Subject: Polishing workcell for sink bowls

Hello,

We integrate finishing equipment and are fitting out a sink maker's plants. Their people polish bowls by hand, which is dusty and uneven. We need a polishing workcell: a six-axis arm with a two-belt grinder, so that a bowl gets a coarse and a fine grit in one visit. We will take 60 a year.

The bowl is stainless, 1 mm thick and 2.1 kg: 396 × 356 mm over the rim, 138 mm deep, with a 20 mm lip, 4° wall draft, 36 mm corners and a 20 mm floor edge. All of the outside below the lip is polished. Other bowls will follow, so the arm must carry 10 kg, gripper included, on an ISO 9409-1-50-4-M6 flange.

The belts should run at 20 m/s or more. Pressing force is set by recipe, up to 150 N, and must hold when the surface strays 8 mm either way. An operator should change a belt in five minutes without tools, and must not be able to open the guard on a running belt.

The lines are often rearranged. The cell must travel as one load, without teaching the arm again: at most 3.2 × 1.4 × 2.0 m and 1.5 t, lifted from a long side on forks 150 mm wide and 60 mm thick. On site there are 400 V three-phase with 12 kW for the cell, air at 6 bar and a 100 mm extraction hose. The air is full of dry metal and abrasive dust, and the plants work two shifts. Nothing may fall if power or air fails.

We supply the fence and the arm's control cabinet, with six 220 V servo drives and 24 V brake outputs. It plugs into two rectangular connectors of size 10 B.

We can pay about €45,000 a cell, with little tooling money up front.

Regards

# The design

**Bowl to belt, or belt to bowl**

The arm is to carry 10 kg. A 3 kW belt motor alone weighs 20 kg, so the arm brings the bowl to fixed belts. The motor size follows from the work. If belt drag is half the pressing force, 165 N at 24 m/s takes 165 × 0.5 × 24 = 2.0 kW. A two-pole motor at 2,880 rpm on a Ø160 wheel gives that speed without gearing.

Side by side, two belt housings of 425 mm and a 360 mm electrical column would be 1,210 mm wide, and the inner belt could not be slipped off sideways. I stack the heads 650 mm apart. About 70 mm stays free between the lower wheel and the idler above it, and both belts come off to the same side. The arm pays for this in height. The upper contact point is 1,171 mm ahead of the J1 axis and 221 mm aside, and its wheel stands 914 mm above J2. Bowl, gripper and wrist take up 306 mm, so the wrist centre must reach 1,178 mm from J2. Links of 675 mm, and of 675 mm with a 135 mm offset, reach 1,363 mm. The 1,178 mm is for the bowl's floor; a long wall's lower end, held across the belt at wheel height, needs √(863² + 1,056²) = 1,364 mm, so it has to meet the belt lower down.

The upper belt also runs over a Ø32 roller set forward, which leaves about 360 mm of free belt that can wrap round the bowl's corners. The roller turns at 14,300 rpm, so its bearings have low-friction seals.

**A pressing force that the belt cannot disturb**

With the motor on the cabinet, the belt's pull would act on the contact wheel's slide. That pull is 200 N on the slack side and, at full power, 3,000 / 24 = 125 N more on the tight side, which is more than the force I want to control. So wheel, motor and tensioner all ride on one 180 × 80 box beam, and the whole head floats on a horizontal linear guide. Belt pull stays inside the head, and its weight has no part along the slide. A Ø20 air cylinder alone presses, with 31.4 N per bar. The float is 20 mm, with a buffer at each end.

The price is a head of about 80 kg. Ten newtons out of balance move it at only 0.125 m/s², so the arm must meet the belt gently.

The rubber-lagged drive wheel is wrapped 120°. A tension ratio of 325 / 200 needs a friction coefficient of only 0.23. The tensioner sits on the slack run, and its 75 mm stroke also frees the belt for changing. A small actuator swivels the tension idler, so the belt is tracked while it runs with the door shut.

The contact wheel overhangs its front bearing by 112 mm, and the two bearings are 90 mm apart. At most 365 N back and, with the wheel's weight, 360 N down make 510 N, or 510 × 202 / 90 = 1.14 kN on the front 6205. With its 14 kN rating that gives about 17,000 h at 1,830 rpm.

**The arm, joint by joint**

The upper arm stands on one side of the elbow. A fork round the elbow would be stiffer, but needs a second bearing and a wider casting. The single arm is a hollow A356 casting with 7 mm walls. Foot and turret are ductile iron: the foot stands still and the turret turns close to its own axis, so their weight costs little in motor size.

I estimate the moving parts at 17 kg for the upper arm, 20 for the elbow, 13 for the forearm and 3 for the wrist. The payload's centre is taken 150 mm beyond the flange.

- J2, stretched out level: (17 × 0.34 + 20 × 0.72 + 13 × 1.2 + 3 × 1.36 + 10 × 1.6) × 9.81 = 550 N m. The 2 kW motor gives 6.4 × 121 × 0.8 = 620 N m, and the cycloidal reducer is rated at 600.
- J3 needs about 190 N m and has 320.
- J1 carries no weight. Stretched out, the inertia is about 82 kg m², so its 920 N m peak gives 11 rad/s².
- J4 and J5 hold the bent wrist with about 26 N m, and are rated at 36 and 52. Polishing comes on top.
- J6 is rated at 22 N m. Polishing loads it, not weight.

J1 and J4 are hollow, so the harness runs inside them and no thick loop sweeps the deck. A conduit takes it past J2 and J3 on the outside, and the gripper's air tube and lead stay outside except where they pass through the hollow upper arm. The J5 and J6 motors sit in the forearm and drive by toothed belts, which keeps the wrist slim beside the wheels. J6 passes the J5 axis through a mitre pair, so the controller must turn its motor along with J5.

J1, J2 and J3 have buffered stops 2.5° beyond their ranges. The J1 post is meant to be sacrificed: its 25 × 20 section in S355 bends at 25 × 20² / 4 × 355 / 32 = 28 kN. Full speed, 148°/s, brings about 270 J, or some 10 mm of bending.

Four Ø50 vacuum cups hold the bowl by its floor, with 550 N at 0.7 bar. An acetal nest bears on the inner walls and takes the side force, so the cups do not creep.

**Grit on one side, electrics on the other**

Behind the contact wheels the belts run in a hood with a Ø100 extraction spigot, and a hopper lies under the wheels. A 10 mm backbone plate carries the heads and, with a second wall, closes off the switchgear column. A filter fan keeps that column above shop pressure. The hood reaches past the column, so the belt motors draw their air from outside. Each linear guide lies in a milled housing with a felt wiper.

**One base, sixty a year**

A steel base carries arm and grinder, each set by a round dowel and a diamond pin. It is welded from flats under a 15 mm deck, deep enough for a full M14 thread, and the deck is drilled and tapped after welding. Taking 540 kg of base at the middle, 160 kg of arm 920 mm one way and 450 kg of grinder some 900 mm the other, the balance point lies about 220 mm toward the grinder. The side fork pockets, 220 mm one way and 380 mm the other, straddle it.

The price and the tooling limit rule out dies. The arm's housings are sand castings with 1.5° draft and 2 to 5 mm of stock on milled faces. Cabinet panels are laser-cut, and bent where they need a return, shafts and wheels turned, and the J1 gears hobbed and case-hardened. Servos, reducers, bearings, guides, cylinders and switchgear are bought.

Each head is built at the bench, with its guide, and bolted to the backbone; its motor, drive wheel and belt follow. The wrist is built into the forearm before the motors and belts go in. Arm and grinder then go onto their pins, and a 4 mm gauge pin zeroes each axis. Lids over the motor sockets and a hinged belt door serve maintenance.

**Against the brief**

Size is met: 2,850 × 1,226 × 1,815 mm, of 3,200 × 1,400 × 2,000 allowed, with the arm facing straight ahead, its J3 motor cover 26 mm outside the deck. Mass is met by estimate, at 1,150 kg; a sum over the pieces gives nearer 1,240 kg, still under 1,500. The side pockets, 400 × 100 mm, take the 150 × 60 mm forks. The hood overhangs the rear end, so the cell is lifted from the sides. Whether it moves without re-teaching is to be tested, since the base has no levelling feet.

Flange (ISO 9409-1-50-4-M6), connectors (two of size 10 B), hose (Ø100 spigot) and air supply (150 N takes 4.8 of the 6 bar) are met. The 10 kg payload is not shown: J2 is at 550 of 600 N m on guessed masses, a thin margin, so the links are to be weighed before release. Above 600 N m J2 needs a larger reducer. Power is met, as only one belt grinds at a time. At 85% efficiency its motor takes 3.5 kW at full load and the six servos together 5.4 kW. With 0.1 kW for controls that is 9.0 kW, which leaves 3 kW for the idling belt.

Belt speed is met at 24 m/s against 20, and P120 above with P320 below gives both grits in one visit. The float gives 10 mm either way against the 8 asked. How steady the force stays, with the head's 80 kg, seal and wiper drag and a base that may stand out of level, is to be tested.

The heads press with up to 165 N, but the arm misses 150 N on parts of the walls. Near the rim, the lip forces the bowl's axis across the belt. At one end of each long wall J6 then sees 150 × 0.142 + 75 × 0.158 = 33 N m against 22 rated, and on the short walls nearly as much, so the recipe must stay near 100 N there. J4 is to be tested too: pressing on a wall near the floor puts 150 × 0.26 = 39 N m on the wrist, and a steep forearm passes much of that to J4, rated at 36. In other poses J5 takes it, with weight and drag on top. The belts are as wide as their 60 mm wheels, since 50 mm ones would stay about 5 mm off the lip; how closely they track beside it is to be tested. The nest supports the 1 mm wall only near the floor, so finish near the rim is to be tested, as are the paths round the whole bowl.

The five-minute belt change is to be tested. The guard lock is meant to release the door only when both belts stand, but no monitor tells it so yet: that is a miss. For power and air failure, every arm motor has a brake and a check valve keeps the vacuum, but not for good, so a bowl can still fall: that is a miss. How long the vacuum lasts is to be tested. So is dust sealing over two shifts.

The price is not costed: parts and hours are to be summed against the €45,000 before release. Sand castings, welded flats, bent sheet and bought drives serve it.

The model that follows does not have these changes yet, and they hold up its release.

1. Give the gripper rubber pads that springs spread against the bowl's inner walls when power or air fails, since any vacuum leaks away in time. Their weight counts toward the 10 kg, and their hold on dusty steel is to be tested.
2. Give J6 a 100:1 reducer rated for at least 40 N m, a fifth above the 33 N m near the rim, since the belt's drag is a guess. Its motor then gives 0.64 × 100 × 0.7 = 45 N m at a fifth less speed, but wrist and fork grow and J2 loses some margin.
3. Work out the arm's reach and the torque of J4 and J5 along the polishing paths, weight included. Above 36 N m J4 needs a higher reduction, which costs speed; above 52 N m J5 needs a larger reducer.
4. Give the base levelling feet, so that an uneven floor neither twists it nor tilts the heads' slides.
5. Let a standstill monitor on both belt motors free the guard lock; the model has none.

design.py (build123d, millimetres) builds the pieces and their assembly, and ends with product, the parts list, where each made piece names the folder of its shop programs. Part 1 of 6:

FILE: design.py
"""Polishing cell: a six-axis arm and a two-belt grinder on one pallet base."""

import functools
import math
from bisect import bisect
from itertools import accumulate

from build123d import *


def ring(count, circle, first=0, centre=(0, 0)):
    """Points spaced evenly on a bolt circle."""
    return [polar(circle / 2, first + 360 * k / count, centre) for k in range(count)]


def polar(radius, angle, centre=(0, 0)):
    return centre[0] + radius * math.cos(math.radians(angle)), centre[1] + radius * math.sin(math.radians(angle))


def grid(us, vs):
    return [(u, v) for u in us for v in vs]


def spread(first, last, count):
    return [first + (last - first) * k / (count - 1) for k in range(count)]


# ---- Finishes, fits and threads
YELLOW, ORANGE, GREY, SILVER, BLACK = "#f9b800 paint", "#f58f0a paint", "#dedcd6 paint", "#a9a9ac paint", "#1e1c1c paint"
DRAFT, STOCK, PRINT, FIT, BREAK = 1.5, 3, 30, 0.05, 0.5  # degrees in sand; machining stock; a core's print; play of a pilot; lead-in chamfer
PITCH = {3: 0.5, 4: 0.7, 5: 0.8, 6: 1, 8: 1.25, 10: 1.5, 12: 1.75, 14: 2}
CLEAR = {3: 3.4, 4: 4.5, 5: 5.5, 6: 6.6, 8: 9, 10: 11, 12: 13.5, 14: 15.5}
HEAD = {3: (5.5, 2.5), 4: (7, 3), 5: (8.5, 4), 6: (10, 5), 8: (13, 6), 10: (16, 8), 12: (18, 10), 14: (21, 12)}  # ISO 4762: head, key
KEYS = {11: (4, 7.3), 19: (6, 12.3), 24: (8, 15.3), 25: (8, 15.8)}  # DIN 6885 by shaft: width, keyway's floor from the axis
BEARINGS = {"6001": (12, 28, 8, 17.1), "6801": (12, 21, 5, 14.9), "6205": (25, 52, 15, 33.6), "6812": (60, 78, 10, 65.4)}  # bore, outside, width, inner ring
GRIP, SLIP, CLINCH_HOLE = 0.02, 0.01, 6.4  # what a bearing's seat is tight under a turning load, and loose under a standing one; hole of an M5 clinch nut
CENTRE = [(0, 0)]
EDGE_BREAK = 0.3  # on cut edges that a hand meets

# ---- Base
DECK_W, DECK_L, DECK_T, DECK_TOP = 1200, 2500, 15, 165
I_WIDTH, I_WALL = 90, 8  # I-beams, welded from flats
WEB_H = DECK_TOP - DECK_T - 2 * I_WALL
WEB_X = (DECK_W - I_WIDTH) / 2
CROSS_Y = (-1205, -920, -12, 588, 1205)  # the three inner cross beams
FORK_H, FORK_Z = 100, 72
END_FORKS, END_FORK_W = (-235, 235), 280
SIDE_FORKS, SIDE_FORK_W = (-220, 380), 400
SPARE_TAPS = [(500, -1030), (535, -1050), (535, -780), (500, -615), (-120, -1035)] + grid([-365], (-325, -65, 195)) + grid((280, 360), [330])
ARM_AT, GRINDER_AT = (-385, -920), (165, 510)

# ---- Arm: lengths between the axes, ranges, and the pose as drawn. X is forward, Y to the left.
SHOULDER_X, SHOULDER_Z, UPPER_L, ELBOW_RISE, FORE_L, WRIST_L = 150, 460, 675, 135, 675, 100
RANGE = {"J1": (-165, 165), "J2": (-58, 88), "J3": (-85, 85), "J4": (-175, 175), "J5": (-120, 120), "J6": (-360, 360)}
POSE = {"J1": -20, "J2": -30.5, "J3": 27, "J4": 3, "J5": 68, "J6": -7}
OVERRUN = 2.5  # from the end of a range to its hard stop
ZERO_D, ZERO = 4, {"J2": -55, "J3": 45}  # a gauge pin through two reamed holes zeroes each axis: these two at these angles, the others at 0

# Servos: flange, pilot, bolt circle, screw, shaft with its collar and length, power lead, lengths of stator, brake and encoder
LARGE = dict(flange=100, pilot=95, circle=115, screw=8, lip=10, shaft=19, collar=11, out=55, lead=12, stator=112, brake=38, encoder=30)
MEDIUM = dict(flange=80, pilot=70, circle=90, screw=6, lip=8, shaft=19, collar=11, out=35, lead=10, stator=99, brake=38, encoder=27)
SMALL = dict(flange=60, pilot=50, circle=70, screw=4, lip=6, shaft=11, collar=9, out=30, lead=6, stator=58, brake=32, encoder=24)
PILOT_H, MOTOR_CORD, MOTOR_RECESS = 3, 1.5, 1.15  # the O-ring round a pilot, and the depth of its recess

# Foot
FOOT_W, FOOT_T, FOOT_TOP, FOOT_WALL = 330, 23, 183, 10
FOOT_R = (150, 123)
FOOT_BOLTS = grid((-137, 137), (-137, 137))
FOOT_CLAMPS = grid((-105, 105), (-150, 150))  # holes that hold it on the mill
FOOT_DOWELS = [(150, -100), (-80, 152)]
FOOT_ROOF, J1_SEAT = 162, 180
REAR_FACE, REAR_HALF, REAR_TOP = -220, 100, 148
SIDE_FACE, SIDE_X, SIDE_W, SIDE_TOP = -190, -10, 130, 136
LID_T, GASKET_T = 4, 1
LID_OUT = GASKET_T + LID_T
REAR_LID, REAR_LID_SIZE, REAR_WINDOW = (0, 76), (204, 138), (156, 100)
SIDE_LID, SIDE_LID_SIZE, SIDE_WINDOW = (SIDE_X, 71), (SIDE_W, 126), (100, 90)
REAR_SCREWS = grid((-92, 92), (16, 76, 136)) + grid([-25], (16, 136))
SIDE_SCREWS = grid((SIDE_X - 56, SIDE_X + 56), (17, 125))
AIR_LID, AIR_LID_SIZE, AIR_WINDOW = (-174, 86), (80, 100), (50, 70)
AIR_SCREWS = grid((AIR_LID[0] - 33, AIR_LID[0] + 33), (AIR_LID[1] - 43, AIR_LID[1] + 43))
AIR_PORTS, AIR_OUT, SIGNAL_PORT = [(-186, 104), (-162, 104)], 34, (-174, 68)
PLUGS, PLUG_HOLES, PLUG_CUTOUT = [(5, 76), (-55, 76)], grid((-16, 16), (-41.5, 41.5)), (35, 65)  # Han 10 B
BOARD_SIZE, BOARD_T, BOARD_HOLES, BOARD_GAP = (90, 80), 1.6, grid((-40, 40), (-35, 35)), 7
CELL_X, CELL_Y, OUTLETS = -20, (20, 1), grid(spread(-26, 24, 6), [-26])
STOP_X, STOP_T, STOP_SOLE, STOP_POST, STOP_PAD = -156, 25, (76, 20), (20, 60), (25, 24, 10)
STOP_SEAT, STOP_BED, STOP_SCREWS = 152, 160, grid([0], (-24, 24))
FOOT_LUGS, FOOT_LUG_TOP = grid([-188], (-60, 60)), 182
J1_ZERO, ZERO_PLATE_T, ZERO_PLATE_SCREWS = (-144, -58), 6, grid([FOOT_LUGS[0][0]], (-69, -51))
ZERO_TAB_X, ZERO_TAB_Z, ZERO_TAB_T = -156, 219, 10
ZERO_TAB_SCREWS = grid((-47, -30), [ZERO_TAB_Z + ZERO_TAB_T / 2])
ZERO_SPOT_X, ZERO_SPOT_D = -133, 6  # spot faces under the tab, where its threads start on the turret's rim
DOG_X, DOG_Z, DOG_SIZE, DOG_SCREWS = 130, 222, (25, 52, 40), [(0, 0), (0, 16)]
FOOT_EARTH, TURRET_EARTH, ELBOW_EARTH, FORK_EARTH = (-96, 0), (3, 52), (62, 48), (378, 43)

# The reducers have the outer sizes of their types; their bolt circles are estimates, to be taken from the supplier's drawing
PIN_PLAY = 0.02  # of a diamond pin's head in its reamed hole
PIN_D, PIN_DEPTH = 10, 10  # a pilot centres each cycloidal reducer's output, and one diamond pin clocks it
# J1 drive: hollow cycloidal reducer, size 50C
J1_CASE, J1_SPIGOT, J1_CARRIER, J1_HOLLOW = 222, 184, 176, 66
J1_FLANGE, J1_TOP, GEAR_Z = 215, 240, 257
J1_CASE_BOLTS, J1_CARRIER_BOLTS, J1_DOWEL = ring(8, 202, 22.5), ring(8, 140, 22.5), ring(1, 140, 90)
J1_RATIO, GEAR_MODULE, PINION_TEETH, GEAR_TEETH, GEAR_W = 32.54, 2, 21, 78, 18
J1_MOTOR_ANGLE, J1_MOTOR_SEAT, PINION_L = 55, 296, 28
J1_MOTOR_AT = polar(GEAR_MODULE * (PINION_TEETH + GEAR_TEETH) / 2, J1_MOTOR_ANGLE)
GEAR_SCREWS, GEAR_BORE = ring(6, 86), 72
TUBE_D, TUBE_BORE, TUBE_SCREWS = 60, 50, ring(4, 84, 45)
SEAL_D, SEAL_W = 75, 8
FOOT_RING, FOOT_RECESS, TUBE_RING, TUBE_GROOVE = 71, 1.5, 57, (8, 10.65)  # O-rings that close the J1 grease bath below

# Turret
SKIRT_R, DISC_R, DRUM_R = 120, 143, 131
SKIRT_Z, DISC_Z, DRUM_TOP, GEAR_ROOF = 186, (214, 246), 302, 282
BARREL_R, J2_SEAT, J2_MOTOR_FACE = 101, -56, 25
WEB_OUTLINE, WEB_T = [(-113, 285), (-113, 375), (11, 499), (11, 533), (100, 533), (100, 285)], 17
WEB_CLAMPS = [(-80, 335), (-14, 420), (-25, 335), (30, 335)]  # holes that hold it on the mill
NECK_OUTLINE = [(48, 285), (116, 285), (122, 335), (190, 385), (150, 470), (62, 450)]
CLAMP_AT, CLAMP_Z, SHELF_END = (-55, -109), 352, -146
CLAMP_SCREWS = [(CLAMP_AT[0], CLAMP_AT[1] + s * 27) for s in (-1, 1)]
BUFFER_AT, BUFFER_TILT, BUFFER_SIZE = (26, 472), -10, (32, 50, 22)
BUFFER_SCREWS = [polar(s * 13, 90 + BUFFER_TILT, BUFFER_AT) for s in (-1, 1)]
RING_D, RING_H, RING_FLOOR = 32, 15, 3  # the round buffers of J2 and J3
J2_LUG_FLANK, J2_RING_R, J2_ZERO = -8, 114, (122, 5)  # angle of the lug's leading flank; radius of its buffer; radius and angle of its zero hole
J2_RING_AT = polar(J2_RING_R, 90 - RANGE["J2"][1] - OVERRUN + J2_LUG_FLANK - math.degrees(math.asin(RING_D / 2 / J2_RING_R)), (SHOULDER_X, SHOULDER_Z))
CLIP_ANGLE, CLIP_Z, CLIP_OUT, CLIP_TILT = 245, 232, 9, 20
GREASE_HOLES, J2_GREASE, J3_GREASE = [(-72, -20), (-58, 50), (72, 33)], grid([0], (-62, 62)), ring(4, 96, 90)  # to fill and to vent

# Cycloidal reducers of J2 (size 60N) and J3 (size 42N)
J2_GEAR = dict(ratio=121, case=183, lip=14, spigot=160, deep=36, carrier=140, high=28, bolts=ring(16, 172), dowel=ring(1, 112, 45),
               out=[polar(56, 90 * k + 22 * j) for k in range(4) for j in (-1, 0, 1)])
J3_GEAR = dict(ratio=126, case=159, lip=12, spigot=136, deep=32, carrier=118, high=26, bolts=ring(16, 148), dowel=ring(1, 88, 60),
               out=[polar(44, 120 * k + 30 * j) for k in range(3) for j in (-1, 0, 1)])
SEAL_CORD, SEAL_CHAMFER, DRAW_GRIP = 2, 2.8, 28  # the last: from a motor's shaft to the head of its draw bolt

# Upper arm: x along it, y across, z outward from its inner face. Rows: x, half width, height.
UPPER_Y, UPPER_PARTING, UPPER_WALL, HUB_T, HUB_PILOT = -80, 20, 7, 22, 4
UPPER_ROWS = [(-101, 101, 62), (50, 96, 84), (120, 83, 90), (220, 69, 88), (340, 59, 86), (450, 57, 86), (530, 60, 83), (595, 69, 62), (650, 77, 36), (UPPER_L + 79, 79, 27)]
UPPER_PADS, PAD_TOP = (138, 436), 91
PAD_HOLES = grid(UPPER_PADS, (-20, 20))
DISH_R, DISH_FLOOR = 85, 25
LOWER_MOUTH = [(20, -70), (90, -42), (90, 42), (20, 70)]
HOLDERS, HOLDER_SIZE, HOLDER_SCREWS = [(73, DISH_FLOOR - 1, -1), (610, DISH_FLOOR, 1)], (16, 84, 47), (-35, 35)  # in the two mouths: x, floor, side of the conduit
HOLDER_CONDUIT, HOLDER_TUBE = (11, 26), (-17, 37)
LEAD_GAP, TIE_REACH = 6, 22  # from the air tube to the gripper's lead behind it, and to the conduit at a tie
UPPER_MOUTH = [(524, -22), (613, -54), (655, -56), (655, 56), (613, 54), (524, 22)]

# Elbow: origin on J3
ELBOW_HALF, ELBOW_BACK, ELBOW_FRONT, ELBOW_TOP, ELBOW_WALL = 64, -45, 132, 250, 8
ELBOW_RIBS = (15, 75)  # on top, to mount valves on
EGG_R, EGG_TIP, EGG_TIP_R, EGG_END = 88, (90, 40), 46, 240
EGG_SCREWS = [polar(EGG_R - 5, a) for a in (100, 165, 230, 295)] + [polar(EGG_TIP_R - 5, a, EGG_TIP) for a in (-30, 70)]
J3_SEAT, J3_MOTOR_FACE, J3_PLUG_SEAT, J3_CABLE_HOLE = -58, 52, 46, (96, 50)
NOSE_R, NOSE_END = 62, 215
HATCH, HATCH_SIZE, REAR_COVER_SIZE, REAR_COVER_H = (0, 169), (96, 142), (126, 156), 56
HATCH_SCREWS = grid((-57, 57), (108, 169, 230))
CABLE_LID, CABLE_LID_SIZE, CABLE_WINDOW, GLAND_AT = (26, 200), (104, 80), (74, 54), (34, 200)
CABLE_LID_SCREWS = grid((CABLE_LID[0] - 45, CABLE_LID[0] + 45), (CABLE_LID[1] - 33, CABLE_LID[1] + 33))
FITTING_OUT, FITTING_R = 45, 32
J3_STOP_SEAT, J3_STOP_Y, J3_STOP_SCREWS, J3_STOP_DOWELS, HORN_H, HORN_T = -92, -52, (-10, 10), (-25, 25), 23, 20
J3_LUG_R, J3_LUG_ANGLE, J3_RING_R, J3_GAP = 104, 236, 106, 14.5  # the upper arm's lug meets a buffer of the elbow when they are J3_GAP degrees apart
J3_LUG = polar(J3_LUG_R, J3_LUG_ANGLE, (UPPER_L, 0))
J3_PIN, J3_RING_AT = (polar(J3_RING_R, 90 + J3_LUG_ANGLE + end + s * (OVERRUN + J3_GAP)) for end, s in zip(RANGE["J3"], (-1, 1)))
BRACKET_SCREWS, NOSE_BOSS = [(155, ELBOW_RISE), (173, ELBOW_RISE)], (148, 96)
# J4 drive: hollow strain-wave unit, size 25
BULKHEAD, J4_SEAT, J4_OUT, J4_RATIO = 122, 134, 189, 50
J4_FIXED, J4_D, J4_SHAFT, J4_HOLLOW = 85, 110, 38, 29
J4_SCREWS, NECK_SCREWS, J4_DOWEL, J4_ZERO_X = ring(6, 70), ring(8, 97, 22.5), ring(1, 97, 90), 203
LINER_D, LINER_BORE, LINER_START, LINER_FLANGE, LINER_SEAT, LINER_SCREWS = 27, 22, 88, 70, 12, ring(3, 60)
J4_MOTOR_X, J4_CENTRES, J4_PLATE_SCREWS, J4_SLACK = 86, 72, [(-37, 0), (37, 0)], (-2, 8)  # the last: how far the motor slides toward J4

# Forearm: x from J3, along J4
NECK_D, NECK_BORE, NECK_RIM, NECK_FLANGE, FORK_START = 76, 36, 242, 318, 330
FORK_SCREWS = grid((-46, 46), (-58, 58))
FORK_PILOT, NECK_END_SCREWS, NECK_DOWEL, TRUNK_D = 46, ring(8, 62, 22.5), ring(1, 62, 90), 15
FORK_HALF, FORK_GAP, FORK_ROOT, FORK_H, FORK_R = 58, 46, 588, 71, 63
COVER_START, COVER_H, COVER_WALL = 340, 37, 4
J5_MOTOR_X, J6_MOTOR_X = FORE_L - 175, FORE_L - 250  # belts of 450 and 600
MOTOR_PLATE_T, MOTOR_PLATE_SCREWS = 6, grid((-22, 22), (-42, 42))
FORK_WINDOW = (358, 572)  # it leaves a finger's room beside the motors' sockets
FORK_LID, FORK_LID_SIZE, FORK_HATCH, FORK_LID_Z, FORK_LID_T, FORK_BOSS = (425, 0), (170, 92), (126, 56), 72, 3, (570, -25)
FORK_LID_SCREWS = grid((-74, 0, 74), (-38, 38))
# Wrist: strain-wave units of sizes 20 and 17, HTD 5M belts, mitre gears
J5_D, J5_BODY, J5_OUT, J5_FACE, J5_LIP, J5_SCREWS, J5_OUT_SCREWS = 93, 70, 54, 27, 8, ring(8, 82, 22.5), ring(8, 28, 22.5)
J6_D, J6_BODY, J6_OUT, J6_SEAT, J6_FACE, J6_LIP, J6_SCREWS, J6_OUT_SCREWS = 79, 56, 44, 62, 85, 10, ring(6, 70, 30), ring(8, 22)
J5_RATIO, J6_RATIO, WRIST_HALF, WRIST_R, WRIST_BORE, WRIST_WEB = 160, 80, 44, 46, 38, 5
J5_DOWEL, J6_DOWEL, J5_ZERO, J6_ZERO, WRIST_PLUGS = [(-22, 0)], [(0, 19)], [(54, 0)], [(-26, 0)], grid((-18, 8), [0])
HUB_SCREWS, HUB_END, HUB_SPIGOT, HUB_RING, HUB_GROOVE, CROSS_SEAL = ring(4, 49, 45), 60, 14, 35, (-8, -5.35), (15, 21, 3)
BELT_PITCH, BELT_W, BELT_T, SMALL_TEETH, J4_TEETH = 5, 9, 2, 20, 32
PULLEY_GAP, PULLEY_HUB, PULLEY_W, PULLEY_L = 9, 9, 11, 22  # from a motor's flange; hub with its rim; toothed width; in all
MITRE_MODULE, MITRE_TEETH, MITRE_BACK, MITRE_BORE = 1.5, 20, 28, 10
FLANGE_D, FLANGE_PILOT, FLANGE_TAPS, FLANGE_DOWEL = 63, 31.5, ring(4, 50, 45), [(25, 0)]  # ISO 9409-1-50-4-M6
FLANGE_RECESS = 10.5  # 6.5 of it stay free above the screws' heads

# Gripper and bowl: z along the tool's axis, from the flange
STEM_L, STEM_SCREWS, SPIDER_T = 78, ring(4, 28), 8
CUPS, EJECTOR_AT = grid((-85, 85), (-110, 110)), (0, -75)
EJECTOR_SCREWS = [(0, -45), (0, -105)]
NEST_POSTS, NEST_POST_L, NEST_T, NEST_PLAY = grid((-48, 48), (-110, 110)), 80, 10, 0.4
NEST_Z = STEM_L + SPIDER_T + NEST_POST_L
BOWL_RIM, BOWL_LIP, BOWL_RIM_Z, BOWL_DEPTH, BOWL_T, BOWL_DRAFT = (356, 396), 20, 68, 138, 1, 4

# ---- Grinder: origin at the foot of the column's front left corner
PLATE_T, PLATE_BOX = 20, (-101, -110, 435, 690)
PLATE_BOLTS = [(-85, -70), (160, -70), (405, -70), (405, 295), (405, 625), (320, 672), (20, 672)]
PLATE_DOWELS = [(100, 100), (260, 550)]
COLUMN_W, HOOD_W, CABINET_D, CABINET_H, SKIN, ROOF_T = 360, 425, 650, 1630, 2, 3
POST, POST_WALL, POST_L, LEFT_POST_X, EDGE = 40, 5, CABINET_H - ROOF_T, 6, 12
RIGHT_POST_X, POST_Y = COLUMN_W - 2 * SKIN - POST / 2, (SKIN + POST / 2, CABINET_D - SKIN - POST / 2)
FRONT_SCREWS_Z, SIDE_SCREWS_Z, BAY_SCREWS_Z = spread(EDGE, POST_L - EDGE, 9), spread(EDGE, POST_L - EDGE, 7), spread(110, POST_L - 110, 3)
SILL_X, SILL_SCREWS = (LEFT_POST_X + RIGHT_POST_X) / 2, (0, 125)
SIDE_PANEL_SCREWS = grid([y + s * 6 for y, s in zip(POST_Y, (-1, 1))], SIDE_SCREWS_Z) + grid([CABINET_D / 2], (EDGE, POST_L - EDGE))
HOOD_Z, MOUTH = 221, (-375, 260, -50, 1598)
HOOD_D = 1030  # it reaches past the column, so that the motors draw clean air
DOOR, DOOR_LAP, DOOR_RIB_Y, DOOR_SWING = (500, 280, 960, 1565), 24, 550, 120
HINGE_AT, HINGE_Z, HANDLE_Z = (-HOOD_W - 12, DOOR[2] + DOOR_LAP + 4), (400, 920, 1440), 1000
LOCK_AT, LOCK_SCREWS, ARMATURE_SCREWS = (449, 730), grid([0], (-48, 48)), grid([62], (-48, 48))
SPIGOT_AT, SPIGOT_D, SPIGOT_L = (-250, 300), 100, 60
BACKBONE_T = 10
BACKBONE_X = LEFT_POST_X - POST / 2 - BACKBONE_T
BAY_X, BAY_T = LEFT_POST_X + POST / 2, 3
HOPPER_W, HOPPER_D, HOPPER_H, HOPPER_SCREWS = 420, 500, 110, grid((-386, -34), (246, 306))
FUNNEL_FLOOR, FUNNEL_Z = (-295, -265, -125, -115), 58
CONSOLE = (30, 905, 620, 1240)
CONSOLE_SCREWS = grid((178, 472), (917, 1228)) + grid((56, 594), (980, 1165))
VENTS, VENT_SIZE = grid(spread(119, 531, 5), spread(1098, 1210, 5)), (72, 6)
FILTER, FAN_AT, FAN_CUTOUT, FAN_SCREWS = (78, 1090, 572, 1218), (200, 420), (125, 125), grid((-72, 72), (-72, 72))
BUTTONS, LAMPS, STOP_AT = [(240, 1031), (240, 967)], [(145, 967), (485, 967)], (335, 997)
RECESSES, RECESS_SIZE, RECESS_D = [(115, 725), (520, 725)], (134, 184), 100
REGULATOR_SCREWS = [(495, 770), (545, 770)]
ISOLATOR_AT, GLANDS, GLAND_BORE = (200, 1100), [(200, 120), (250, 120)], 10
STUDS = [("+Z", 0, (150, 330), 90), ("+Y", SKIN, (200, 160), 180), ("-Y", CABINET_D - SKIN, (300, 220), 180),
         ("-X", COLUMN_W - SKIN, (330, 200), 0), ("-X", COLUMN_W, (420, 1040), 0),  # to earth foot plate, three panels and console: face, place, turn of the lug
         ("-Z", HOOD_Z, (-130, 60), 0), ("+Z", 0, (-32, 29), 180)]  # the ends of the hood's earth wire
INLET_AT, INLET_SCREWS = (110, 120), grid((-30, 30), (-30, 30))
RECESS_WAY_D, RECESS_WAYS = 12, grid((-30, 30), [-60])
WAY_D, WAY_AT, LANES, LANE_D = 50, (520, 165), CENTRE + ring(6, 28), (11, 4, 5, 6, 6, 6, 6)  # each head's sealed entry, from its height: motor, reed switch, tracker, four air tubes
SWITCHGEAR = {"Inverter": ([(135, 1010), (295, 1010)], (140, 260, 165)), "Contactor": ([(120, 560)], (55, 85, 90)), "Safety relay": ([(200, 560)], (45, 100, 115)),
              "Power supply": ([(300, 560)], (65, 125, 110)), "Valve island": ([(480, 480)], (130, 110, 80)), "Earth bar": ([(560, 220)], (24, 70, 14)),
              "Tracking driver": ([(440, 1010)], (80, 120, 40))}  # places on the bay wall; width, height, depth

# Belt heads: x and y as for the grinder, z from the contact wheel's axis
SIDES, HEAD_Z = ("upper", "lower"), (1354, 704)
BEAM_X, BEAM_W, BEAM_H, BEAM_WALL, BEAM_Y = -165, 80, 180, 6, (-210, 740)
BEAM_FACE, BEAM_BACK = BEAM_X + BEAM_W / 2, BEAM_X - BEAM_W / 2
WHEEL_Y, WHEEL_D, WHEEL_W, WHEEL_FACE, TYRE_T, TYRE_SLOTS = -132, 250, 60, -299, 12, 30
WHEEL_WEB, COLLAR_END = (-28, -6), 20  # from the wheel's face
BEAM_CLAMPS = grid((-55, 55), [WHEEL_Y]) + grid((-70, 70), [370])  # holes that hold it on the mill
KEY_AT = WHEEL_FACE + sum(WHEEL_WEB) / 2 + 0.5 - BEAM_FACE  # along the spindle
ABRASIVE_W, ABRASIVE_T = 60, 1.5
IDLER_AT, IDLER_D, AXLE_D, CROWN, ARM_T, ARM_W, ARM_SLOPE = (-175, -379), 150, 32, 0.4, 20, 86, 45
HOUSING_D, HOUSING_L, CAP_D, CAP_SCREWS = 80, 108, 130, ring(4, 112, 45)
SPINDLE_RACES, IDLER_RACES, ROLLER_RACES, END_GAP = (8 - HOUSING_L, -10), (-21, -54), (-8, -WHEEL_W), 0.5  # where the bearings stand; a shaft ends so far short of its washer
ROLLER_AT, ROLLER_D, BAR_T, BAR_SCREWS = (-423, -236), 32, 20, [(-60, -236), (-8, -236)]
# The belts run at 24 m/s, downward at the work. Motor and tensioner ride on the head, so the belt's pull stays within it, and the float cylinder alone
# sets the force on the work: 31.4 N a bar, 165 N at 5.25 bar. 2.3 bar in the tension cylinder holds the slack run, behind the drive wheel, at 200 N.
DRIVE_AT, DRIVE_D, LAGGING_T, MOTOR_FACE, MOTOR_SCREWS = (855, -100), 160, 5, -277, ring(4, 115, 45)  # IEC 90L B14
BRACKET_T, BRACKET_R = 10, 12
FLOAT, TENSION, TRACK = (0, 20), (-35, 40), (-2.5, 2.5)  # travel of head, carriage and tracker from where they are drawn
TENSION_AT, TENSION_X, TENSION_BODY, TENSION_TOP, TENSION_PLATE = (725, 35), -236, (48, 112, 113), -62, (45, 57)
TENSION_SCREWS, TENSION_RODS, TENSION_ROD_END = grid((-16, 16), (-70, -18)), grid([0], (-39, 39)), -95
CARRIAGE_SIZE, CARRIAGE_T, CARRIAGE_SCREWS = (50, 108), 20, grid((-12, 12), (-45, 45))
SWIVEL_AT, SWIVEL_D, TRACKING_T, TRACKING_H, TRAIL = (0, 6), 12, 20, 40, 35  # the tension idler trails an upright pin on the carriage
TRACKER_X, TRACKER_L, TRACKER_REACH, TRACKER_LUG_T, TRACKER_SCREWS = -280, 48, 87, 8, grid((-15.5, 15.5), (-15.5, 15.5))  # NEMA 17
RAIL_Y, RAIL_L, RAIL_HOLES, BLOCK_HOLES = 430, 340, spread(-150, 150, 6), grid((-17.5, 17.5), (-17.5, 17.5))  # size 25 guide
RAIL_PAD, RAIL_EDGE, WIPER_T = (15, 60), 3, 5  # rail and blocks each lie in a milled groove, RAIL_EDGE deep
GROOVE_PLAY = 0.5  # they are set against the wall that takes the head's weight, and the other wall stands clear
GUIDE_Y, GUIDE_SIZE, GUIDE_ROOM, GUIDE_BLOCKS = RAIL_Y + FLOAT[1] / 2, (65, 100, 420), (72, 392), (-100, 100)
GUIDE_BACK, GUIDE_FLOOR, GUIDE_FEET = BEAM_FACE + WIPER_T + GUIDE_SIZE[0], 18, [(-28, -170), (28, -170), (0, 150)]  # on three feet, the welded frame cannot twist it
FLOAT_BUFFER_AT, FLOAT_BUFFER_D, FLOAT_BUFFER_STUD = (-12.5, 0), 20, 12  # a buffer in each end wall of the guide housing stops the rail
FLOAT_BUFFER_L, GUIDE_ENDS = (GUIDE_ROOM[1] - RAIL_L - FLOAT[1]) / 2, (("-Z", -1), ("+Z", 1))
FLOAT_SPARE = 5  # stroke that the float cylinder has left at each buffer, so that its caps never stop the head
HEAD_CYLINDER, HEAD_ROD, CYLINDER_W, CYLINDER_L = (300, 110), 85, 36, 75  # the bracket's face toward the rod; from there to the lug
LUG_T, CYLINDER_SCREWS = 10, grid((-11, 11), (-11, 11))


# ======== Features. Each one shapes the piece that is being built, and is listed in FEATURES for its process.
PIECES, FEATURES, _open = {}, {}, []
WAYS = {sign + axis: Vector(*(int(sign + "1") * (axis == a) for a in "XYZ")) for sign in "+-" for axis in "XYZ"}


def piece(**entry):
    """Builds a piece once, names it after its function and enters it in the list of pieces."""
    def register(make):
        @functools.cache
        def build():
            _open.append([])
            part = make()
            part.label = make.__name__[5:].replace("_", " ").capitalize()
            FEATURES[part.label] = features = _open.pop()
            threads = [dict(zip(("male", "d", "pitch", "from", "to"), (False, f["m"], PITCH[f["m"]], tuple(at), tuple(at - WAYS[f["way"]] * f["depth"]))))
                       for f in features if f["kind"] == "tap" for at in (spot(f["way"], f["level"], p) for p in f["points"])]
            PIECES[part.label] = entry | ({} if "bought" in entry else {"folder": make.__name__[5:]}) | ({"threads": threads} if threads and "bought" in entry else {})
            return part
        return build
    return register


def made(material, finish, **more):
    return piece(material=material, finish=finish, **more)


def bought(what, finish, grams, **more):
    return piece(bought=what, finish=finish, grams=grams, **more)


def note(kind, **sizes):
    if _open:
        _open[-1].append(dict(kind=kind, **sizes))


def spot(way, level, point=(0, 0)):
    """The place on a face that looks along way: level is its own coordinate, point the other two in the order x, y, z."""
    xyz = list(point)
    xyz.insert("XYZ".index(way[1]), level)
    return Vector(*xyz)


def seat(way, level, point=(0, 0)):
    return Location(Plane(spot(way, level, point), x_dir=(0, 1, 0) if way[1] == "X" else (1, 0, 0), z_dir=WAYS[way]))


def seats(way, level, points):
    return [seat(way, level, p) for p in points]


def around(centre, points):
    return [(centre[0] + u, centre[1] + v) for u, v in points]


def spun(profile):
    """The solid of a profile of (radius, z) about Z."""
    return Solid.revolve(Face(Wire.make_polygon([(r, 0, z) for r, z in profile])), 360, Axis.Z)


def barrel(way, point, profile):
    """A round body along an axis, from rows of (radius, level); it closes on the axis at both ends."""
    ends = [(0, profile[0][1])] * (profile[0][0] > 0), [(0, profile[-1][1])] * (profile[-1][0] > 0)
    return seat("+" + way, 0, point) * spun(ends[0] + list(profile) + ends[1])


def rod(d, start, end, way="Z", point=(0, 0)):
    return barrel(way, point, [(d / 2, start), (d / 2, end)])


def block(x0, x1, y0, y1, z0, z1):
    return Solid.make_box(x1 - x0, y1 - y0, z1 - z0, Plane((x0, y0, z0)))


def cut(*solids):
    add(list(solids), mode=Mode.SUBTRACT)


def sink(way, level, points, profile):
    cutter = spun([(0, profile[0][1]), *profile] + [(0, profile[-1][1])] * (profile[-1][0] > 0))
    cut(*(at * cutter for at in seats(way, level, points)))


def pierce(way, level, points, d, depth):
    """Plain holes that come with the blank."""
    sink(way, level, points, [(d / 2, 0), (d / 2, -depth)])


def drill(way, level, points, d, depth, ream=False, blind=False):
    note("drill", way=way, level=level, points=points, d=d, depth=depth, ream=ream, blind=blind)
    pilot = d - 0.2 * ream
    tip = [(pilot / 2, -depth)] * ream + [(pilot / 2, -depth - 1)] * ream + [(0, -depth - ream - 0.3 * pilot)]
    sink(way, level, points, [(d / 2, 0), (d / 2, -depth)] + tip * blind)


def pin_hole(way, level, points, d, depth):
    drill(way, level, points, d, depth, ream=True, blind=True)


def spot_face(way, level, points, d, depth):
    """Flats that a long flat-ended drill cuts where no end mill reaches."""
    note("drill", way=way, level=level, points=points, d=d, depth=depth, ream=False, blind=False, flat=True)
    pierce(way, level, points, d, depth)


def tap(way, level, points, m, depth, blind=True):
    """Threads at their major diameter; a blind one has its tap drill's hole beneath."""
    core, drilled = round(m - PITCH[m] + 0.001, 1), depth + 2 * PITCH[m]
    note("tap", way=way, level=level, points=points, m=m, depth=depth, blind=blind, core=core, drilled=drilled)
    sink(way, level, points, [(m / 2, 0), (m / 2, -depth)] + [(core / 2, -depth), (core / 2, -drilled), (0, -drilled - 0.3 * core)] * blind)


def bore(way, level, points, d, depth, cored=0, lead=0, through=False):
    """A round seat or spot face, depth below level; cored is the hole that is there already."""
    note("bore", way=way, level=level, points=points, d=d, depth=depth, cored=cored, lead=lead, through=through)
    sink(way, level, points, [(d / 2 + lead, 0)] + [(d / 2, -lead)] * bool(lead) + [(d / 2, -depth)])


def pocket(way, level, centre, size, depth, corner=10, through=False):
    note("pocket", way=way, level=level, centre=centre, size=size, depth=depth, corner=corner, through=through)
    cut(seat(way, level, centre) * Solid.extrude(oblong((0, 0), size, corner), (0, 0, -depth)))


def face(way, level, stock=STOCK):
    """Mills off all that stands beyond level."""
    note("face", way=way, level=level, stock=stock)
    cut(seat(way, level) * block(-1000, 1000, -1000, 1000, 0, 100))


def keyway(shaft, start, end):
    width, floor = KEYS[shaft]
    note("keyway", w=width, to=floor, start=start, end=end)
    cut(block(0, floor, -width / 2, width / 2, start, end))


def motor_seat(way, level, centre, size, depth, cored, thread):
    """The O-ring's recess, the pilot and the threads for a servo."""
    bore(way, level, [centre], size["pilot"] + 4, MOTOR_RECESS, cored=cored)
    bore(way, level - MOTOR_RECESS * int(way[0] + "1"), [centre], size["pilot"] + FIT, depth, cored=cored, lead=0.3)
    tap(way, level, ring(4, size["circle"], 45, centre), size["screw"], thread)


def stepped(steps, start, out, lead):
    """The line of (radius, z) of steps (diameter, end), with a lead-in on each corner that a tool reaches from an end."""
    sizes, line = [out * d for d, _ in steps], []
    for k, (d, end) in enumerate(steps):
        first, last = (lead * (d > 0 and free) for free in (k == 0 or sizes[k] > max(sizes[:k]), k == len(steps) - 1 or sizes[k] > max(sizes[k + 1:])))
        line += [(d / 2 - out * first, start)] * bool(first) + [(d / 2, start + first), (d / 2, end - last)] + [(d / 2 - out * last, end)] * bool(last)
        start = end
    return line


def turn(outside, inside=None, start=0, lead=BREAK, crown=0):
    """A turned body about Z from start; outside and inside are steps of (diameter, z where it ends). With a crown, the outer thirds of the first step fall away."""
    outer, inner = stepped(outside, start, 1, lead), stepped(inside or [(0, outside[-1][1])], start, -1, lead)
    if crown:
        ends = [(r - crown, z) for r, z in outer[:4]]
        outer[:4] = ends[:2] + [(outside[0][0] / 2, z) for z in spread(start, outside[0][1], 4)[1:3]] + ends[2:]
    note("turn", outer=outer, inner=inner)
    with BuildSketch(Plane.XZ) as profile:
        Polygon(*outer, *inner[::-1], align=None)
    revolve(profile.sketch, Axis.Z)


def outline(points, corner=0):
    flat = Face(Wire.make_polygon([(u, v, 0) for u, v in points]))
    flat = flat if flat.normal_at().Z > 0 else Face(Wire.make_polygon([(u, v, 0) for u, v in points[::-1]]))
    return flat.fillet_2d(corner, flat.vertices()) if corner else flat


def frame(u0, v0, u1, v1, corner=0):
    return outline([(u0, v0), (u1, v0), (u1, v1), (u0, v1)], corner)


def oblong(centre, size, corner=0):
    return frame(centre[0] - size[0] / 2, centre[1] - size[1] / 2, centre[0] + size[0] / 2, centre[1] + size[1] / 2, corner)


def band(wheels, grow=0):
    """What a taut band encloses round wheels (centre, radius), listed anticlockwise."""
    normals = []
    for (a, ra), (b, rb) in zip(wheels, wheels[1:] + wheels[:1]):
        normals.append(math.degrees(math.atan2(b[1] - a[1], b[0] - a[0]) - math.acos((ra - rb) / math.dist(a, b))))
    edges = []
    for k, (centre, r) in enumerate(wheels):
        (after, r_after), wrap = wheels[(k + 1) % len(wheels)], (normals[k] - normals[k - 1]) % 360
        edges.append(Edge.make_three_point_arc(*(polar(r + grow, normals[k - 1] + wrap * f, centre) for f in (0, 0.5, 1))))
        edges.append(Edge.make_line(polar(r + grow, normals[k], centre), polar(r_after + grow, normals[k], after)))
    return Face(Wire(edges))


def prism(flat, start, end, plane=Plane.XY):
    return Solid.extrude(plane.offset(start).location * flat, plane.z_dir * (end - start))


def sheet(flat, t, plane=Plane.XY, windows=()):
    """The face of a sheet piece that stays flat, with its cut-outs."""
    panel = plane.location
    note("sheet", t=t, frame=panel)
    with BuildSketch(plane) as blank:
        add(flat)
        for window in windows:
            add(window, mode=Mode.SUBTRACT)
    extrude(blank.sketch, t, dir=plane.z_dir)
    return panel


def flap(panel, a, b, angle, shape, t, radius=None):
    """Bends a flap off the right-hand side of a panel's edge a to b; shape is its flat length or its outline."""
    radius, width = radius or t, math.dist(a, b)
    edge = panel * Pos(*a) * Rot(0, 0, math.degrees(math.atan2(b[1] - a[1], b[0] - a[0])) - 90)
    height = t + radius if angle > 0 else -radius
    child = edge * Pos(0, 0, height) * Rot(0, -angle, 0) * Pos(0, 0, -height)
    section = Face(Wire.make_polygon([(0, 0, 0), (0, width, 0), (0, width, t), (0, 0, t)]))
    note("flap", panel=panel, edge=edge, frame=child, width=width, angle=angle, radius=radius)
    add([edge * Solid.revolve(section, abs(angle), Axis((0, 0, height), (0, -angle, 0))), child * prism(shape if isinstance(shape, Face) else frame(0, 0, shape, width), 0, t)])
    return child


def sawn(w, h, start, end, wall=0, corner=0):
    """A length of flat bar or box section along Z."""
    note("saw", w=w, h=h, wall=wall, r=corner, start=start, end=end)
    with BuildSketch(Plane.XY.offset(start)) as section:
        add(oblong((0, 0), (w, h), corner))
        if wall:
            add(oblong((0, 0), (w - 2 * wall, h - 2 * wall), corner - wall), mode=Mode.SUBTRACT)
    extrude(section.sketch, end - start)


def lump(flat, above, below=0, plane=Plane.XY, edge=4):
    """A cast body that draws from its outline on the parting plane, with rounded edges."""
    halves = []
    for height, way in ((above, 1), (below, -1)):
        if height:
            half = Solid.extrude_taper(flat if way > 0 else -flat, Vector(0, 0, way * height), DRAFT)
            halves.append(half.fillet(edge, half.faces().sort_by(Axis.Z)[-(way > 0)].edges()) if edge else half)
    return plane.location * (halves[0].fuse(halves[1]) if len(halves) > 1 else halves[0]).solid()


def creases(body):
    """The edges at which two faces meet at an angle, each with its middle and the two normals there."""
    sides = {}
    for flank in body.faces():
        for edge in flank.edges():
            sides.setdefault(edge, []).append(flank)
    corners = [(edge, edge @ 0.5, *(flank.normal_at(edge @ 0.5) for flank in pair)) for edge, pair in sides.items() if len(pair) == 2]
    return [(edge, place, a, b) for edge, place, a, b in corners if a.dot(b) < 0.95]


def blend(body, radius, where=lambda place: True):
    """Fillets the inside corners of the casting that is being built."""
    add(body.part.solid().fillet(radius, [edge for edge, place, a, b in creases(body) if where(place) and body.part.solid().is_inside(place + (a - b).normalized() * 0.3)]), mode=Mode.REPLACE)


def deburr(body, t, holes=False, where=lambda place: True):
    """Breaks both rims of a sheet's outline and windows, and of its holes if asked. That is bench work, which the laser program calls for and the process leaves out"""
    note("deburr", by=EDGE_BREAK, sharp=body.part)
    chamfer([edge for edge, place, *_ in creases(body) if where(place) and (holes or not edge.is_closed) and not math.isclose(edge.length, t, abs_tol=0.001)], EDGE_BREAK)


def break_rims(body, *ways):
    """Chamfers the outline of the milled face that stands furthest along each way."""
    rims = [body.faces().sort_by(Axis((0, 0, 0), WAYS[way]))[-1].outer_wire() for way in ways]
    for way, rim in zip(ways, rims):
        note("rim", way=way, wire=rim, by=EDGE_BREAK)
    chamfer([edge for rim in rims for edge in rim.edges()], EDGE_BREAK)


def tooth(module, teeth, backlash):
    """One flank of an involute tooth on +X, as (radius, half angle in degrees) from root to tip."""
    pitch = module * teeth / 2
    base, root = pitch * math.cos(math.radians(20)), pitch - 1.25 * module
    involute = lambda r: math.sqrt(max((r / base) ** 2 - 1, 0)) - math.acos(min(base / r, 1))
    return [(r, math.degrees((math.pi * module / 2 - backlash) / (2 * pitch) + involute(pitch) - involute(r))) for r in spread(root, pitch + module, 6)]


def hob(module, teeth, start, end, backlash=0.08):
    """Cuts involute teeth, the first on +X, into the blank."""
    note("hob", module=module, teeth=teeth, start=start, end=end, backlash=backlash)
    flank, step = tooth(module, teeth, backlash), 360 / teeth
    flank.append((flank[-1][0] + 1, flank[-1][1] / 2))
    sides = [polar(r, a) for r, a in flank], [polar(r, step - a) for r, a in flank]
    gap = Face(Wire([*(Edge.make_spline([Vector(p) for p in side]) for side in sides), *(Edge.make_line(sides[0][k], sides[1][k]) for k in (0, -1))]))
    cut(*(Rot(0, 0, step * k) * prism(gap, start, end) for k in range(teeth)))


def section(x, half, z0, z1, mid, powers, slope):
    """The outline of a sculpted link across X: widest at the parting mid, with draft to both sides."""
    edges = []
    for high, power in zip((z1 - mid, z0 - mid), powers):
        lean = min(slope * abs(high), 0.6 * half)
        turns = [k * math.pi / 400 for k in range(401)]
        rise = [abs(math.sin(t)) ** (2 / power) if 0 < k < 400 else 0 for k, t in enumerate(turns)]
        fine = [Vector(x, (half - lean * r) * math.copysign(abs(math.cos(t)) ** (2 / power), math.cos(t)), mid + high * r) for t, r in zip(turns, rise)]
        run = [0, *accumulate((b - a).length for a, b in zip(fine, fine[1:]))]
        spots = [(bisect(run, s := run[-1] * k / 12) - 1, s) for k in range(1, 12)]
        points = [fine[0], *(fine[i] + (fine[i + 1] - fine[i]) * ((s - run[i]) / (run[i + 1] - run[i])) for i, s in spots), fine[-1]]
        ways = [Vector(0, -lean, way * high).normalized() * (run[-1] / 12) for way in (1, -1)]
        edges.append(Edge.make_spline(points, ways, parameters=list(range(13)), scale=False))
    return Wire(edges)


def even(rows, count):
    """Rows at even steps, on curves that pass through the given ones and never overshoot them."""
    steps = [math.hypot(b[0] - a[0], max(abs(v - u) for u, v in zip(a[1:], b[1:]))) for a, b in zip(rows, rows[1:])]
    rates = [[(v - u) / h for u, v in zip(a, b)] for a, b, h in zip(rows, rows[1:], steps)]
    slopes = [rates[0], *([2 * p * q / (p + q) if p * q > 0 else 0 for p, q in zip(a, b)] for a, b in zip(rates, rates[1:])), rates[-1]]
    out = []
    for s in spread(0, sum(steps), count):
        k = 0
        while k < len(steps) - 1 and s > steps[k]:
            s, k = s - steps[k], k + 1
        t, h = s / steps[k], steps[k]
        out.append([(1 + 2 * t) * (1 - t) ** 2 * a + t * (1 - t) ** 2 * h * p + t * t * (3 - 2 * t) * b + t * t * (t - 1) * h * q for a, b, p, q in zip(rows[k], rows[k + 1], slopes[k], slopes[k + 1])])
    return out


def sculpted(rows, mid, powers, count):
    """A smooth solid along X through rows of (x, half width, z0, z1)."""
    rows = even(rows, count)
    near = [(rows[max(k - 1, 0)], rows[min(k + 1, count - 1)]) for k in range(count)]
    steep = [min(math.hypot(1, (b[1] - a[1]) / (b[0] - a[0])), 4) for a, b in near]
    return Solid.make_loft([section(*r, mid, powers, math.tan(math.radians(DRAFT)) * s) for r, s in zip(rows, steep)])


def hub_rows(row, way, z0, mid):
    """Rows that close a link in a barrel about Z; row is its tip, and way points inward."""
    x, radius, z1 = row
    full = [(f, 1 - 1.3 * (1 - f) ** 4) for f in (0.12, 0.2, 0.3, 0.4, 0.5, 0.6, 0.7, 0.8, 0.87, 0.93, 0.97, 0.99, 1)]
    return [(x + way * radius * (1 - math.sqrt(1 - f * f)), radius * f, mid + (z0 - mid) * g, mid + (z1 - mid) * g) for f, g in full][::way]


# ======== Standard parts. Each is named after its duty.
# Screws of the arm and the belt heads go in with threadlocker; grease plugs, output faces, the cross spacer and the neck's flanges get anaerobic sealant
def standard(name, what, shape, finish, **more):
    PIECES[name] = dict(bought=what, finish=finish, **more)
    return Part(shape.solids(), label=name)


def hexagon(across, start, end):
    return prism(outline(ring(6, across / math.cos(math.radians(30)))), start, end)


@functools.cache
def screw_shape(norm, d, length):
    head, key = HEAD[d]
    shank = [(0, -length), (0.39 * d, -length), (d / 2, 0.11 * d - length), (d / 2, 0)]
    crown = {"ISO4762": [(head / 2, 0), (head / 2, 0.9 * d), (0.45 * head, d), (0, d)], "ISO4026": [(0, 0)],
             "ISO7380": [(0.95 * d, 0), (0.95 * d, 0.08 * d), (0.86 * d, 0.22 * d), (0.38 * d, 0.55 * d), (0, 0.55 * d)]}[norm]
    socket = {"ISO4762": (key, 0.45 * d, d), "ISO4026": (d / 2, -0.48 * d, 0), "ISO7380": (0.6 * d, 0.1 * d, d)}[norm]
    with BuildPart() as screw:
        add(spun(shank + crown))
        cut(hexagon(*socket))
    return screw.part


@functools.cache
def screw(name, d, length, norm="ISO4762", finish="blackened steel"):
    return standard(name, f"{norm} M{d}x{length}", screw_shape(norm, d, length), finish)


def button(name, d, length):
    return screw(name, d, length, "ISO7380")


def tube(outside, inside, start, end):
    return spun([(inside / 2, start), (outside / 2, start), (outside / 2, end), (inside / 2, end)])


@functools.cache
def washer(name, d, finish="zinc steel"):
    bore_d, outside, t = {5: (5.3, 10, 1), 10: (10.5, 20, 2), 12: (13, 24, 2.5), 14: (15, 28, 2.5)}[d]
    return standard(name, f"ISO7089 M{d}", tube(outside, bore_d, 0, t), finish)


@functools.cache
def lock_washer(name, d):
    kind, bore_d, outside, t, grams = {5: ("serrated lock washer DIN 6798 A", 5.3, 10, 0.6, 0.25), 6: ("wedge lock washer DIN 25201", 6.5, 10.8, 1.8, 0.7),
                                       8: ("wedge lock washer DIN 25201", 8.7, 13.5, 2.5, 1.5)}[d]
    return standard(name, f"{kind} for M{d}", tube(outside, bore_d, 0, t), "zinc steel", grams=grams, material="spring steel")


@functools.cache
def nut(name, d):
    norm, high = {5: ("ISO4032", 4.7), 12: ("ISO4035", 6)}[d]
    return standard(name, f"{norm} M{d}", hexagon({5: 8, 12: 18}[d], 0, high).cut(rod(d, 0, high)), "zinc steel")


@functools.cache
def clinch(name):
    return standard(name, "CLINCH M5", spun([(2.5, -0.9), (CLINCH_HOLE / 2, -0.9), (CLINCH_HOLE / 2, 0), (4.35, 0), (4.35, 2), (2.5, 2)]), "zinc steel")


@functools.cache
def dowel(name, d, length):
    return standard(name, f"ISO2338 {d}x{length}", barrel("Z", (0, 0), [(0.4 * d, 0), (d / 2, 0.1 * d), (d / 2, length - 0.1 * d), (0.4 * d, length)]), "steel")


@functools.cache
def diamond(name, d, shank, head):
    """A pin that only clocks: its shank lies under z = 0, and its head bears on two lands, at +Y and -Y, and is free along X."""
    tight, r, land = (d + GRIP) / 2, (d - PIN_PLAY) / 2, d / 8
    edge = math.sqrt(r ** 2 - land ** 2)
    relief = outline([(0.7 * r, 0), (land, edge), (land, d), (d, 0), (land, -d), (land, -edge)])
    with BuildPart() as pin:
        add(barrel("Z", (0, 0), [(0.4 * d, -shank), (tight, 0.1 * d - shank), (tight, 0), (r, 0), (r, head - 0.25 * d), (0.35 * d, head)]))
        cut(*(Rot(0, 0, a) * prism(relief, 0, head) for a in (0, 180)))
    return standard(name, f"diamond locating pin {d}x{shank + head}, hardened and ground, press-fit shank {GRIP} over size, relieved head {PIN_PLAY} under size and {head} long", pin.part, "steel",
                    grams=round(0.00785 * pin.part.volume, 1), material="bearing steel 100Cr6")


def male(d, length, pitch=1.5):
    """The thread of a fitting that reaches through its panel along -Z."""
    return [{"male": True, "d": d, "pitch": pitch, "from": [0, 0, 0], "to": [0, 0, -length]}]


@functools.cache
def lock_nut(name, d, pitch=1.5):
    thread = [{"male": False, "d": d, "pitch": pitch, "from": [0, 0, 0], "to": [0, 0, 4]}]
    return standard(name, f"lock nut M{d}x{pitch} of a panel fitting", hexagon(d + 5, 0, 4).cut(rod(d, 0, 4)), "zinc steel", grams=5, threads=thread)


@functools.cache
def race(name, code, inner):
    bore_d, outside, width, split = BEARINGS[code]
    seals, grams = {"6812": ("2RS", (65, 40)), "6001": ("2RZ", (14, 8)), "6205": ("2RS C3", (80, 48))}.get(code, ("", None))
    more = {"grams": grams[inner], "material": "bearing steel 100Cr6"} if seals else {}
    return standard(name, f"sealed ball bearing {code} {seals}" if seals else f"BEARING {code}", tube(split, bore_d, 0, width) if inner else tube(outside, split + 0.1, 0, width), "steel", **more)


@functools.cache
def o_ring(name, bore_d, cord=SEAL_CORD):
    return standard(name, f"ORING {bore_d}x{cord}", Solid.make_torus((bore_d + cord) / 2, cord / 2), "black rubber", material="rubber NBR")

# ======== Arm castings. *_shape() gives the outside as cast and the sand that hollows it.
# The aluminium ones are heat-treated to T6 before they are milled, a step that their processes leave out
SIDE = Plane.XZ  # its +z is the arm's right side, -Y


def casting(shape):
    outside, hollows = shape
    add(outside)
    cut(*hollows)


@functools.cache
def foot_shape():
    parting, (low, high) = Plane.XY.offset(-STOCK), FOOT_R
    flange = lump(oblong((0, 0), (FOOT_W, FOOT_W), 22), FOOT_T + STOCK + 2, plane=parting)
    with BuildPart() as outside:
        add(flange)
        add(barrel("Z", (0, 0), [(low + 8, FOOT_T), (low, FOOT_T + 10), (high + 1, FOOT_TOP - 12), (high, FOOT_TOP + STOCK)]))
        add(lump(frame(REAR_FACE - PRINT, -REAR_HALF - 6, -40, REAR_HALF + 6, 10), REAR_TOP + STOCK, plane=parting))
        add(lump(frame(SIDE_X - SIDE_W / 2 - 3, SIDE_FACE - PRINT, SIDE_X + SIDE_W / 2 + 3, -60, 10), SIDE_TOP + STOCK, plane=parting))
        for at in FOOT_LUGS:  # lugs beside the stop
            add(lump(oblong(at, (34, 44), 7), FOOT_LUG_TOP - REAR_TOP + 6, plane=Plane.XY.offset(REAR_TOP - 6)))
        blend(outside, 5)
        add(lump(frame(STOP_X - 26, -56, -105, 56, 7), STOP_BED - REAR_TOP + 6, plane=Plane.XY.offset(REAR_TOP - 6)))  # bed of the stop
    with BuildPart() as room:  # its prints form the faces under the three lids, with stock to mill
        add([outside.part & block(-400, REAR_FACE - STOCK, -200, 200, -50, 200), outside.part & block(-200, 200, -400, SIDE_FACE - STOCK, -50, 200)])
        add(lump(frame(REAR_FACE - 15, REAR_HALF - 10, AIR_LID[0] + 48, REAR_HALF + PRINT, 6), REAR_TOP + STOCK - 6, plane=parting, edge=1).cut(flange, block(-400, 0, 0, REAR_HALF + 2, -50, 200)))
        add([prism(oblong(REAR_LID, REAR_WINDOW, 10), REAR_FACE - 5, REAR_FACE + 16, Plane.YZ), prism(oblong(SIDE_LID, SIDE_WINDOW, 10), -SIDE_FACE - 18, 5 - SIDE_FACE, SIDE),
             prism(oblong(AIR_LID, AIR_WINDOW, 10), -REAR_HALF - 5, 16 - REAR_HALF, SIDE)])
        add(barrel("Z", (0, 0), [(low - FOOT_WALL - 2, -40), (low - FOOT_WALL, -STOCK), (low - FOOT_WALL, FOOT_T + 6), (high - FOOT_WALL + 2, FOOT_ROOF - 12), (high - 2 * FOOT_WALL, FOOT_ROOF), (32, FOOT_ROOF), (27, FOOT_ROOF + 5), (26, FOOT_TOP + 25)]))
        add(lump(frame(REAR_FACE + 10, -REAR_HALF + 8, -60, REAR_HALF - 8, 14), REAR_TOP - 26, plane=Plane.XY.offset(12), edge=6))
        add(lump(frame(SIDE_X - SIDE_W / 2 + 8, SIDE_FACE + 10, SIDE_X + SIDE_W / 2 - 8, -70, 14), SIDE_TOP - 22, plane=Plane.XY.offset(12), edge=6))
    return outside.part, [room.part]


@made("ductile iron", YELLOW)
def make_foot():
    with BuildPart() as p:
        casting(foot_shape())
        face("-Z", 0)
        face("+Z", FOOT_TOP)
        bore("+Z", FOOT_TOP, CENTRE, J1_CARRIER + FIT, FOOT_TOP - J1_SEAT, cored=50, lead=BREAK)
        bore("+Z", J1_SEAT, CENTRE, FOOT_RING + 2 * SEAL_CORD, FOOT_RECESS, cored=52)
        bore("+Z", J1_SEAT, CENTRE, TUBE_D + FIT, J1_SEAT - FOOT_ROOF, cored=52, through=True)
        drill("+Z", J1_SEAT, J1_CARRIER_BOLTS, CLEAR[10], J1_SEAT - FOOT_ROOF)
        tap("+Z", J1_SEAT, TUBE_SCREWS, 5, J1_SEAT - FOOT_ROOF, blind=False)
        tap("+Z", FOOT_TOP, [FOOT_EARTH], 5, FOOT_TOP - FOOT_ROOF, blind=False)
        bore("+Z", FOOT_T + STOCK, FOOT_BOLTS, 36, STOCK)
        drill("-Z", 0, FOOT_BOLTS, CLEAR[14], FOOT_T + 2)
        drill("+Z", FOOT_T + 2, FOOT_CLAMPS, 7, FOOT_T + 2 + STOCK)
        drill("-Z", 0, FOOT_DOWELS, 10, FOOT_T + 3, ream=True)
        drill("+Z", J1_SEAT, J1_DOWEL, PIN_D, J1_SEAT - FOOT_ROOF, ream=True)
        pocket("+Z", STOP_BED + 1, (STOP_X, 0), (STOP_T + 12, STOP_SOLE[0] + 0.2), STOP_BED + 1 - STOP_SEAT, 5.5)  # its end walls take the blow
        tap("+Z", STOP_SEAT, around((STOP_X, 0), STOP_SCREWS), 12, 18, blind=False)
        tap("+Z", FOOT_LUG_TOP, ZERO_PLATE_SCREWS, 4, 8)
        face("-X", REAR_FACE)
        tap("-X", REAR_FACE, REAR_SCREWS, 4, 9)
        face("-Y", SIDE_FACE)
        tap("-Y", SIDE_FACE, SIDE_SCREWS, 4, 9)
        pocket("+Y", REAR_HALF + STOCK, (AIR_LID[0] - 8, AIR_LID[1] + 10), (AIR_LID_SIZE[0] + 22, AIR_LID_SIZE[1] + 26), STOCK)
        tap("+Y", REAR_HALF, AIR_SCREWS[:2], 4, 9)
        tap("+Y", REAR_HALF, AIR_SCREWS[2:], 4, 12, blind=False)
    return p.part


@functools.cache
def turret_shape():
    shoulder, top, right, left = (SHOULDER_X, SHOULDER_Z), DRUM_TOP + 2, STOCK - J2_SEAT, J2_MOTOR_FACE + STOCK
    web = lump(outline(WEB_OUTLINE, 8), right - 0.5, 20, SIDE, 3)
    with BuildPart() as body:
        add(barrel("Z", (0, 0), [(SKIRT_R, SKIRT_Z - 8), (SKIRT_R, DISC_Z[0] - 3), (SKIRT_R + 3, DISC_Z[0]), (DISC_R - 3, DISC_Z[0] + 1), (DISC_R, DISC_Z[0] + 4),
                                 (DISC_R, DISC_Z[1] - 4), (DISC_R - 3, DISC_Z[1] - 1), (DRUM_R + 3, DISC_Z[1]), (DRUM_R, DISC_Z[1] + 3), (DRUM_R, top - 6), (DRUM_R - 10, top + 4)]))
        add(lump(frame(-200, SKIRT_Z - 5.5, 200, top + 3), 200, 200, SIDE, 0), mode=Mode.INTERSECT)
        add(lump(frame(J1_MOTOR_AT[0] - 47, DISC_Z[1] - 14, J1_MOTOR_AT[0] + 47, top + 5, 14), 0, J1_MOTOR_AT[1] + 46, SIDE, 6))  # pad and gear room of the J1 motor
        add(lump(frame(-88, 270, -22, top + 4, 8), STOCK - SHELF_END, 0, SIDE))  # shelf of the conduit clamp
        blend(body, 3, lambda place: DISC_Z[1] + 4 < place.Z < top - 8)
        add(lump(outline(NECK_OUTLINE, 10), right - 1, 4, SIDE, 3))
        add(barrel("Y", shoulder, [(BARREL_R - 1.5, -right), (BARREL_R, 0), (BARREL_R - 5, left - 6), (BARREL_R - 10, left)]))
        add(lump(band([(shoulder, 50), (J2_RING_AT, 16)]), right - 0.7, 4, SIDE, 3))  # ear of the forward buffer
    with BuildPart() as gear_room:
        add(barrel("Z", (0, 0), [(0, SKIRT_Z - 42), (106, SKIRT_Z - 38), (106, J1_FLANGE - STOCK), (88, J1_FLANGE - STOCK), (88, DISC_Z[1]), (114, DISC_Z[1] + 2), (119, DISC_Z[1] + 8),
                                 (119, GEAR_ROOF - 10), (112, GEAR_ROOF - STOCK), (27, GEAR_ROOF - STOCK), (27, top + 30), (0, top + 32)]))
        add(barrel("Z", J1_MOTOR_AT, [(24, J1_TOP + 1), (29, J1_TOP + 6), (29, J1_MOTOR_SEAT - 7)]))
        add((web & block(-200, 200, WEB_T - right, 30, DRUM_TOP, 600)).cut(body.part))
    shoulder_room = barrel("Y", shoulder, [(75, -right - 30), (76, -18), (44, 4), (43, left + 30)])
    return body.part.fuse(web), [gear_room.part, shoulder_room]
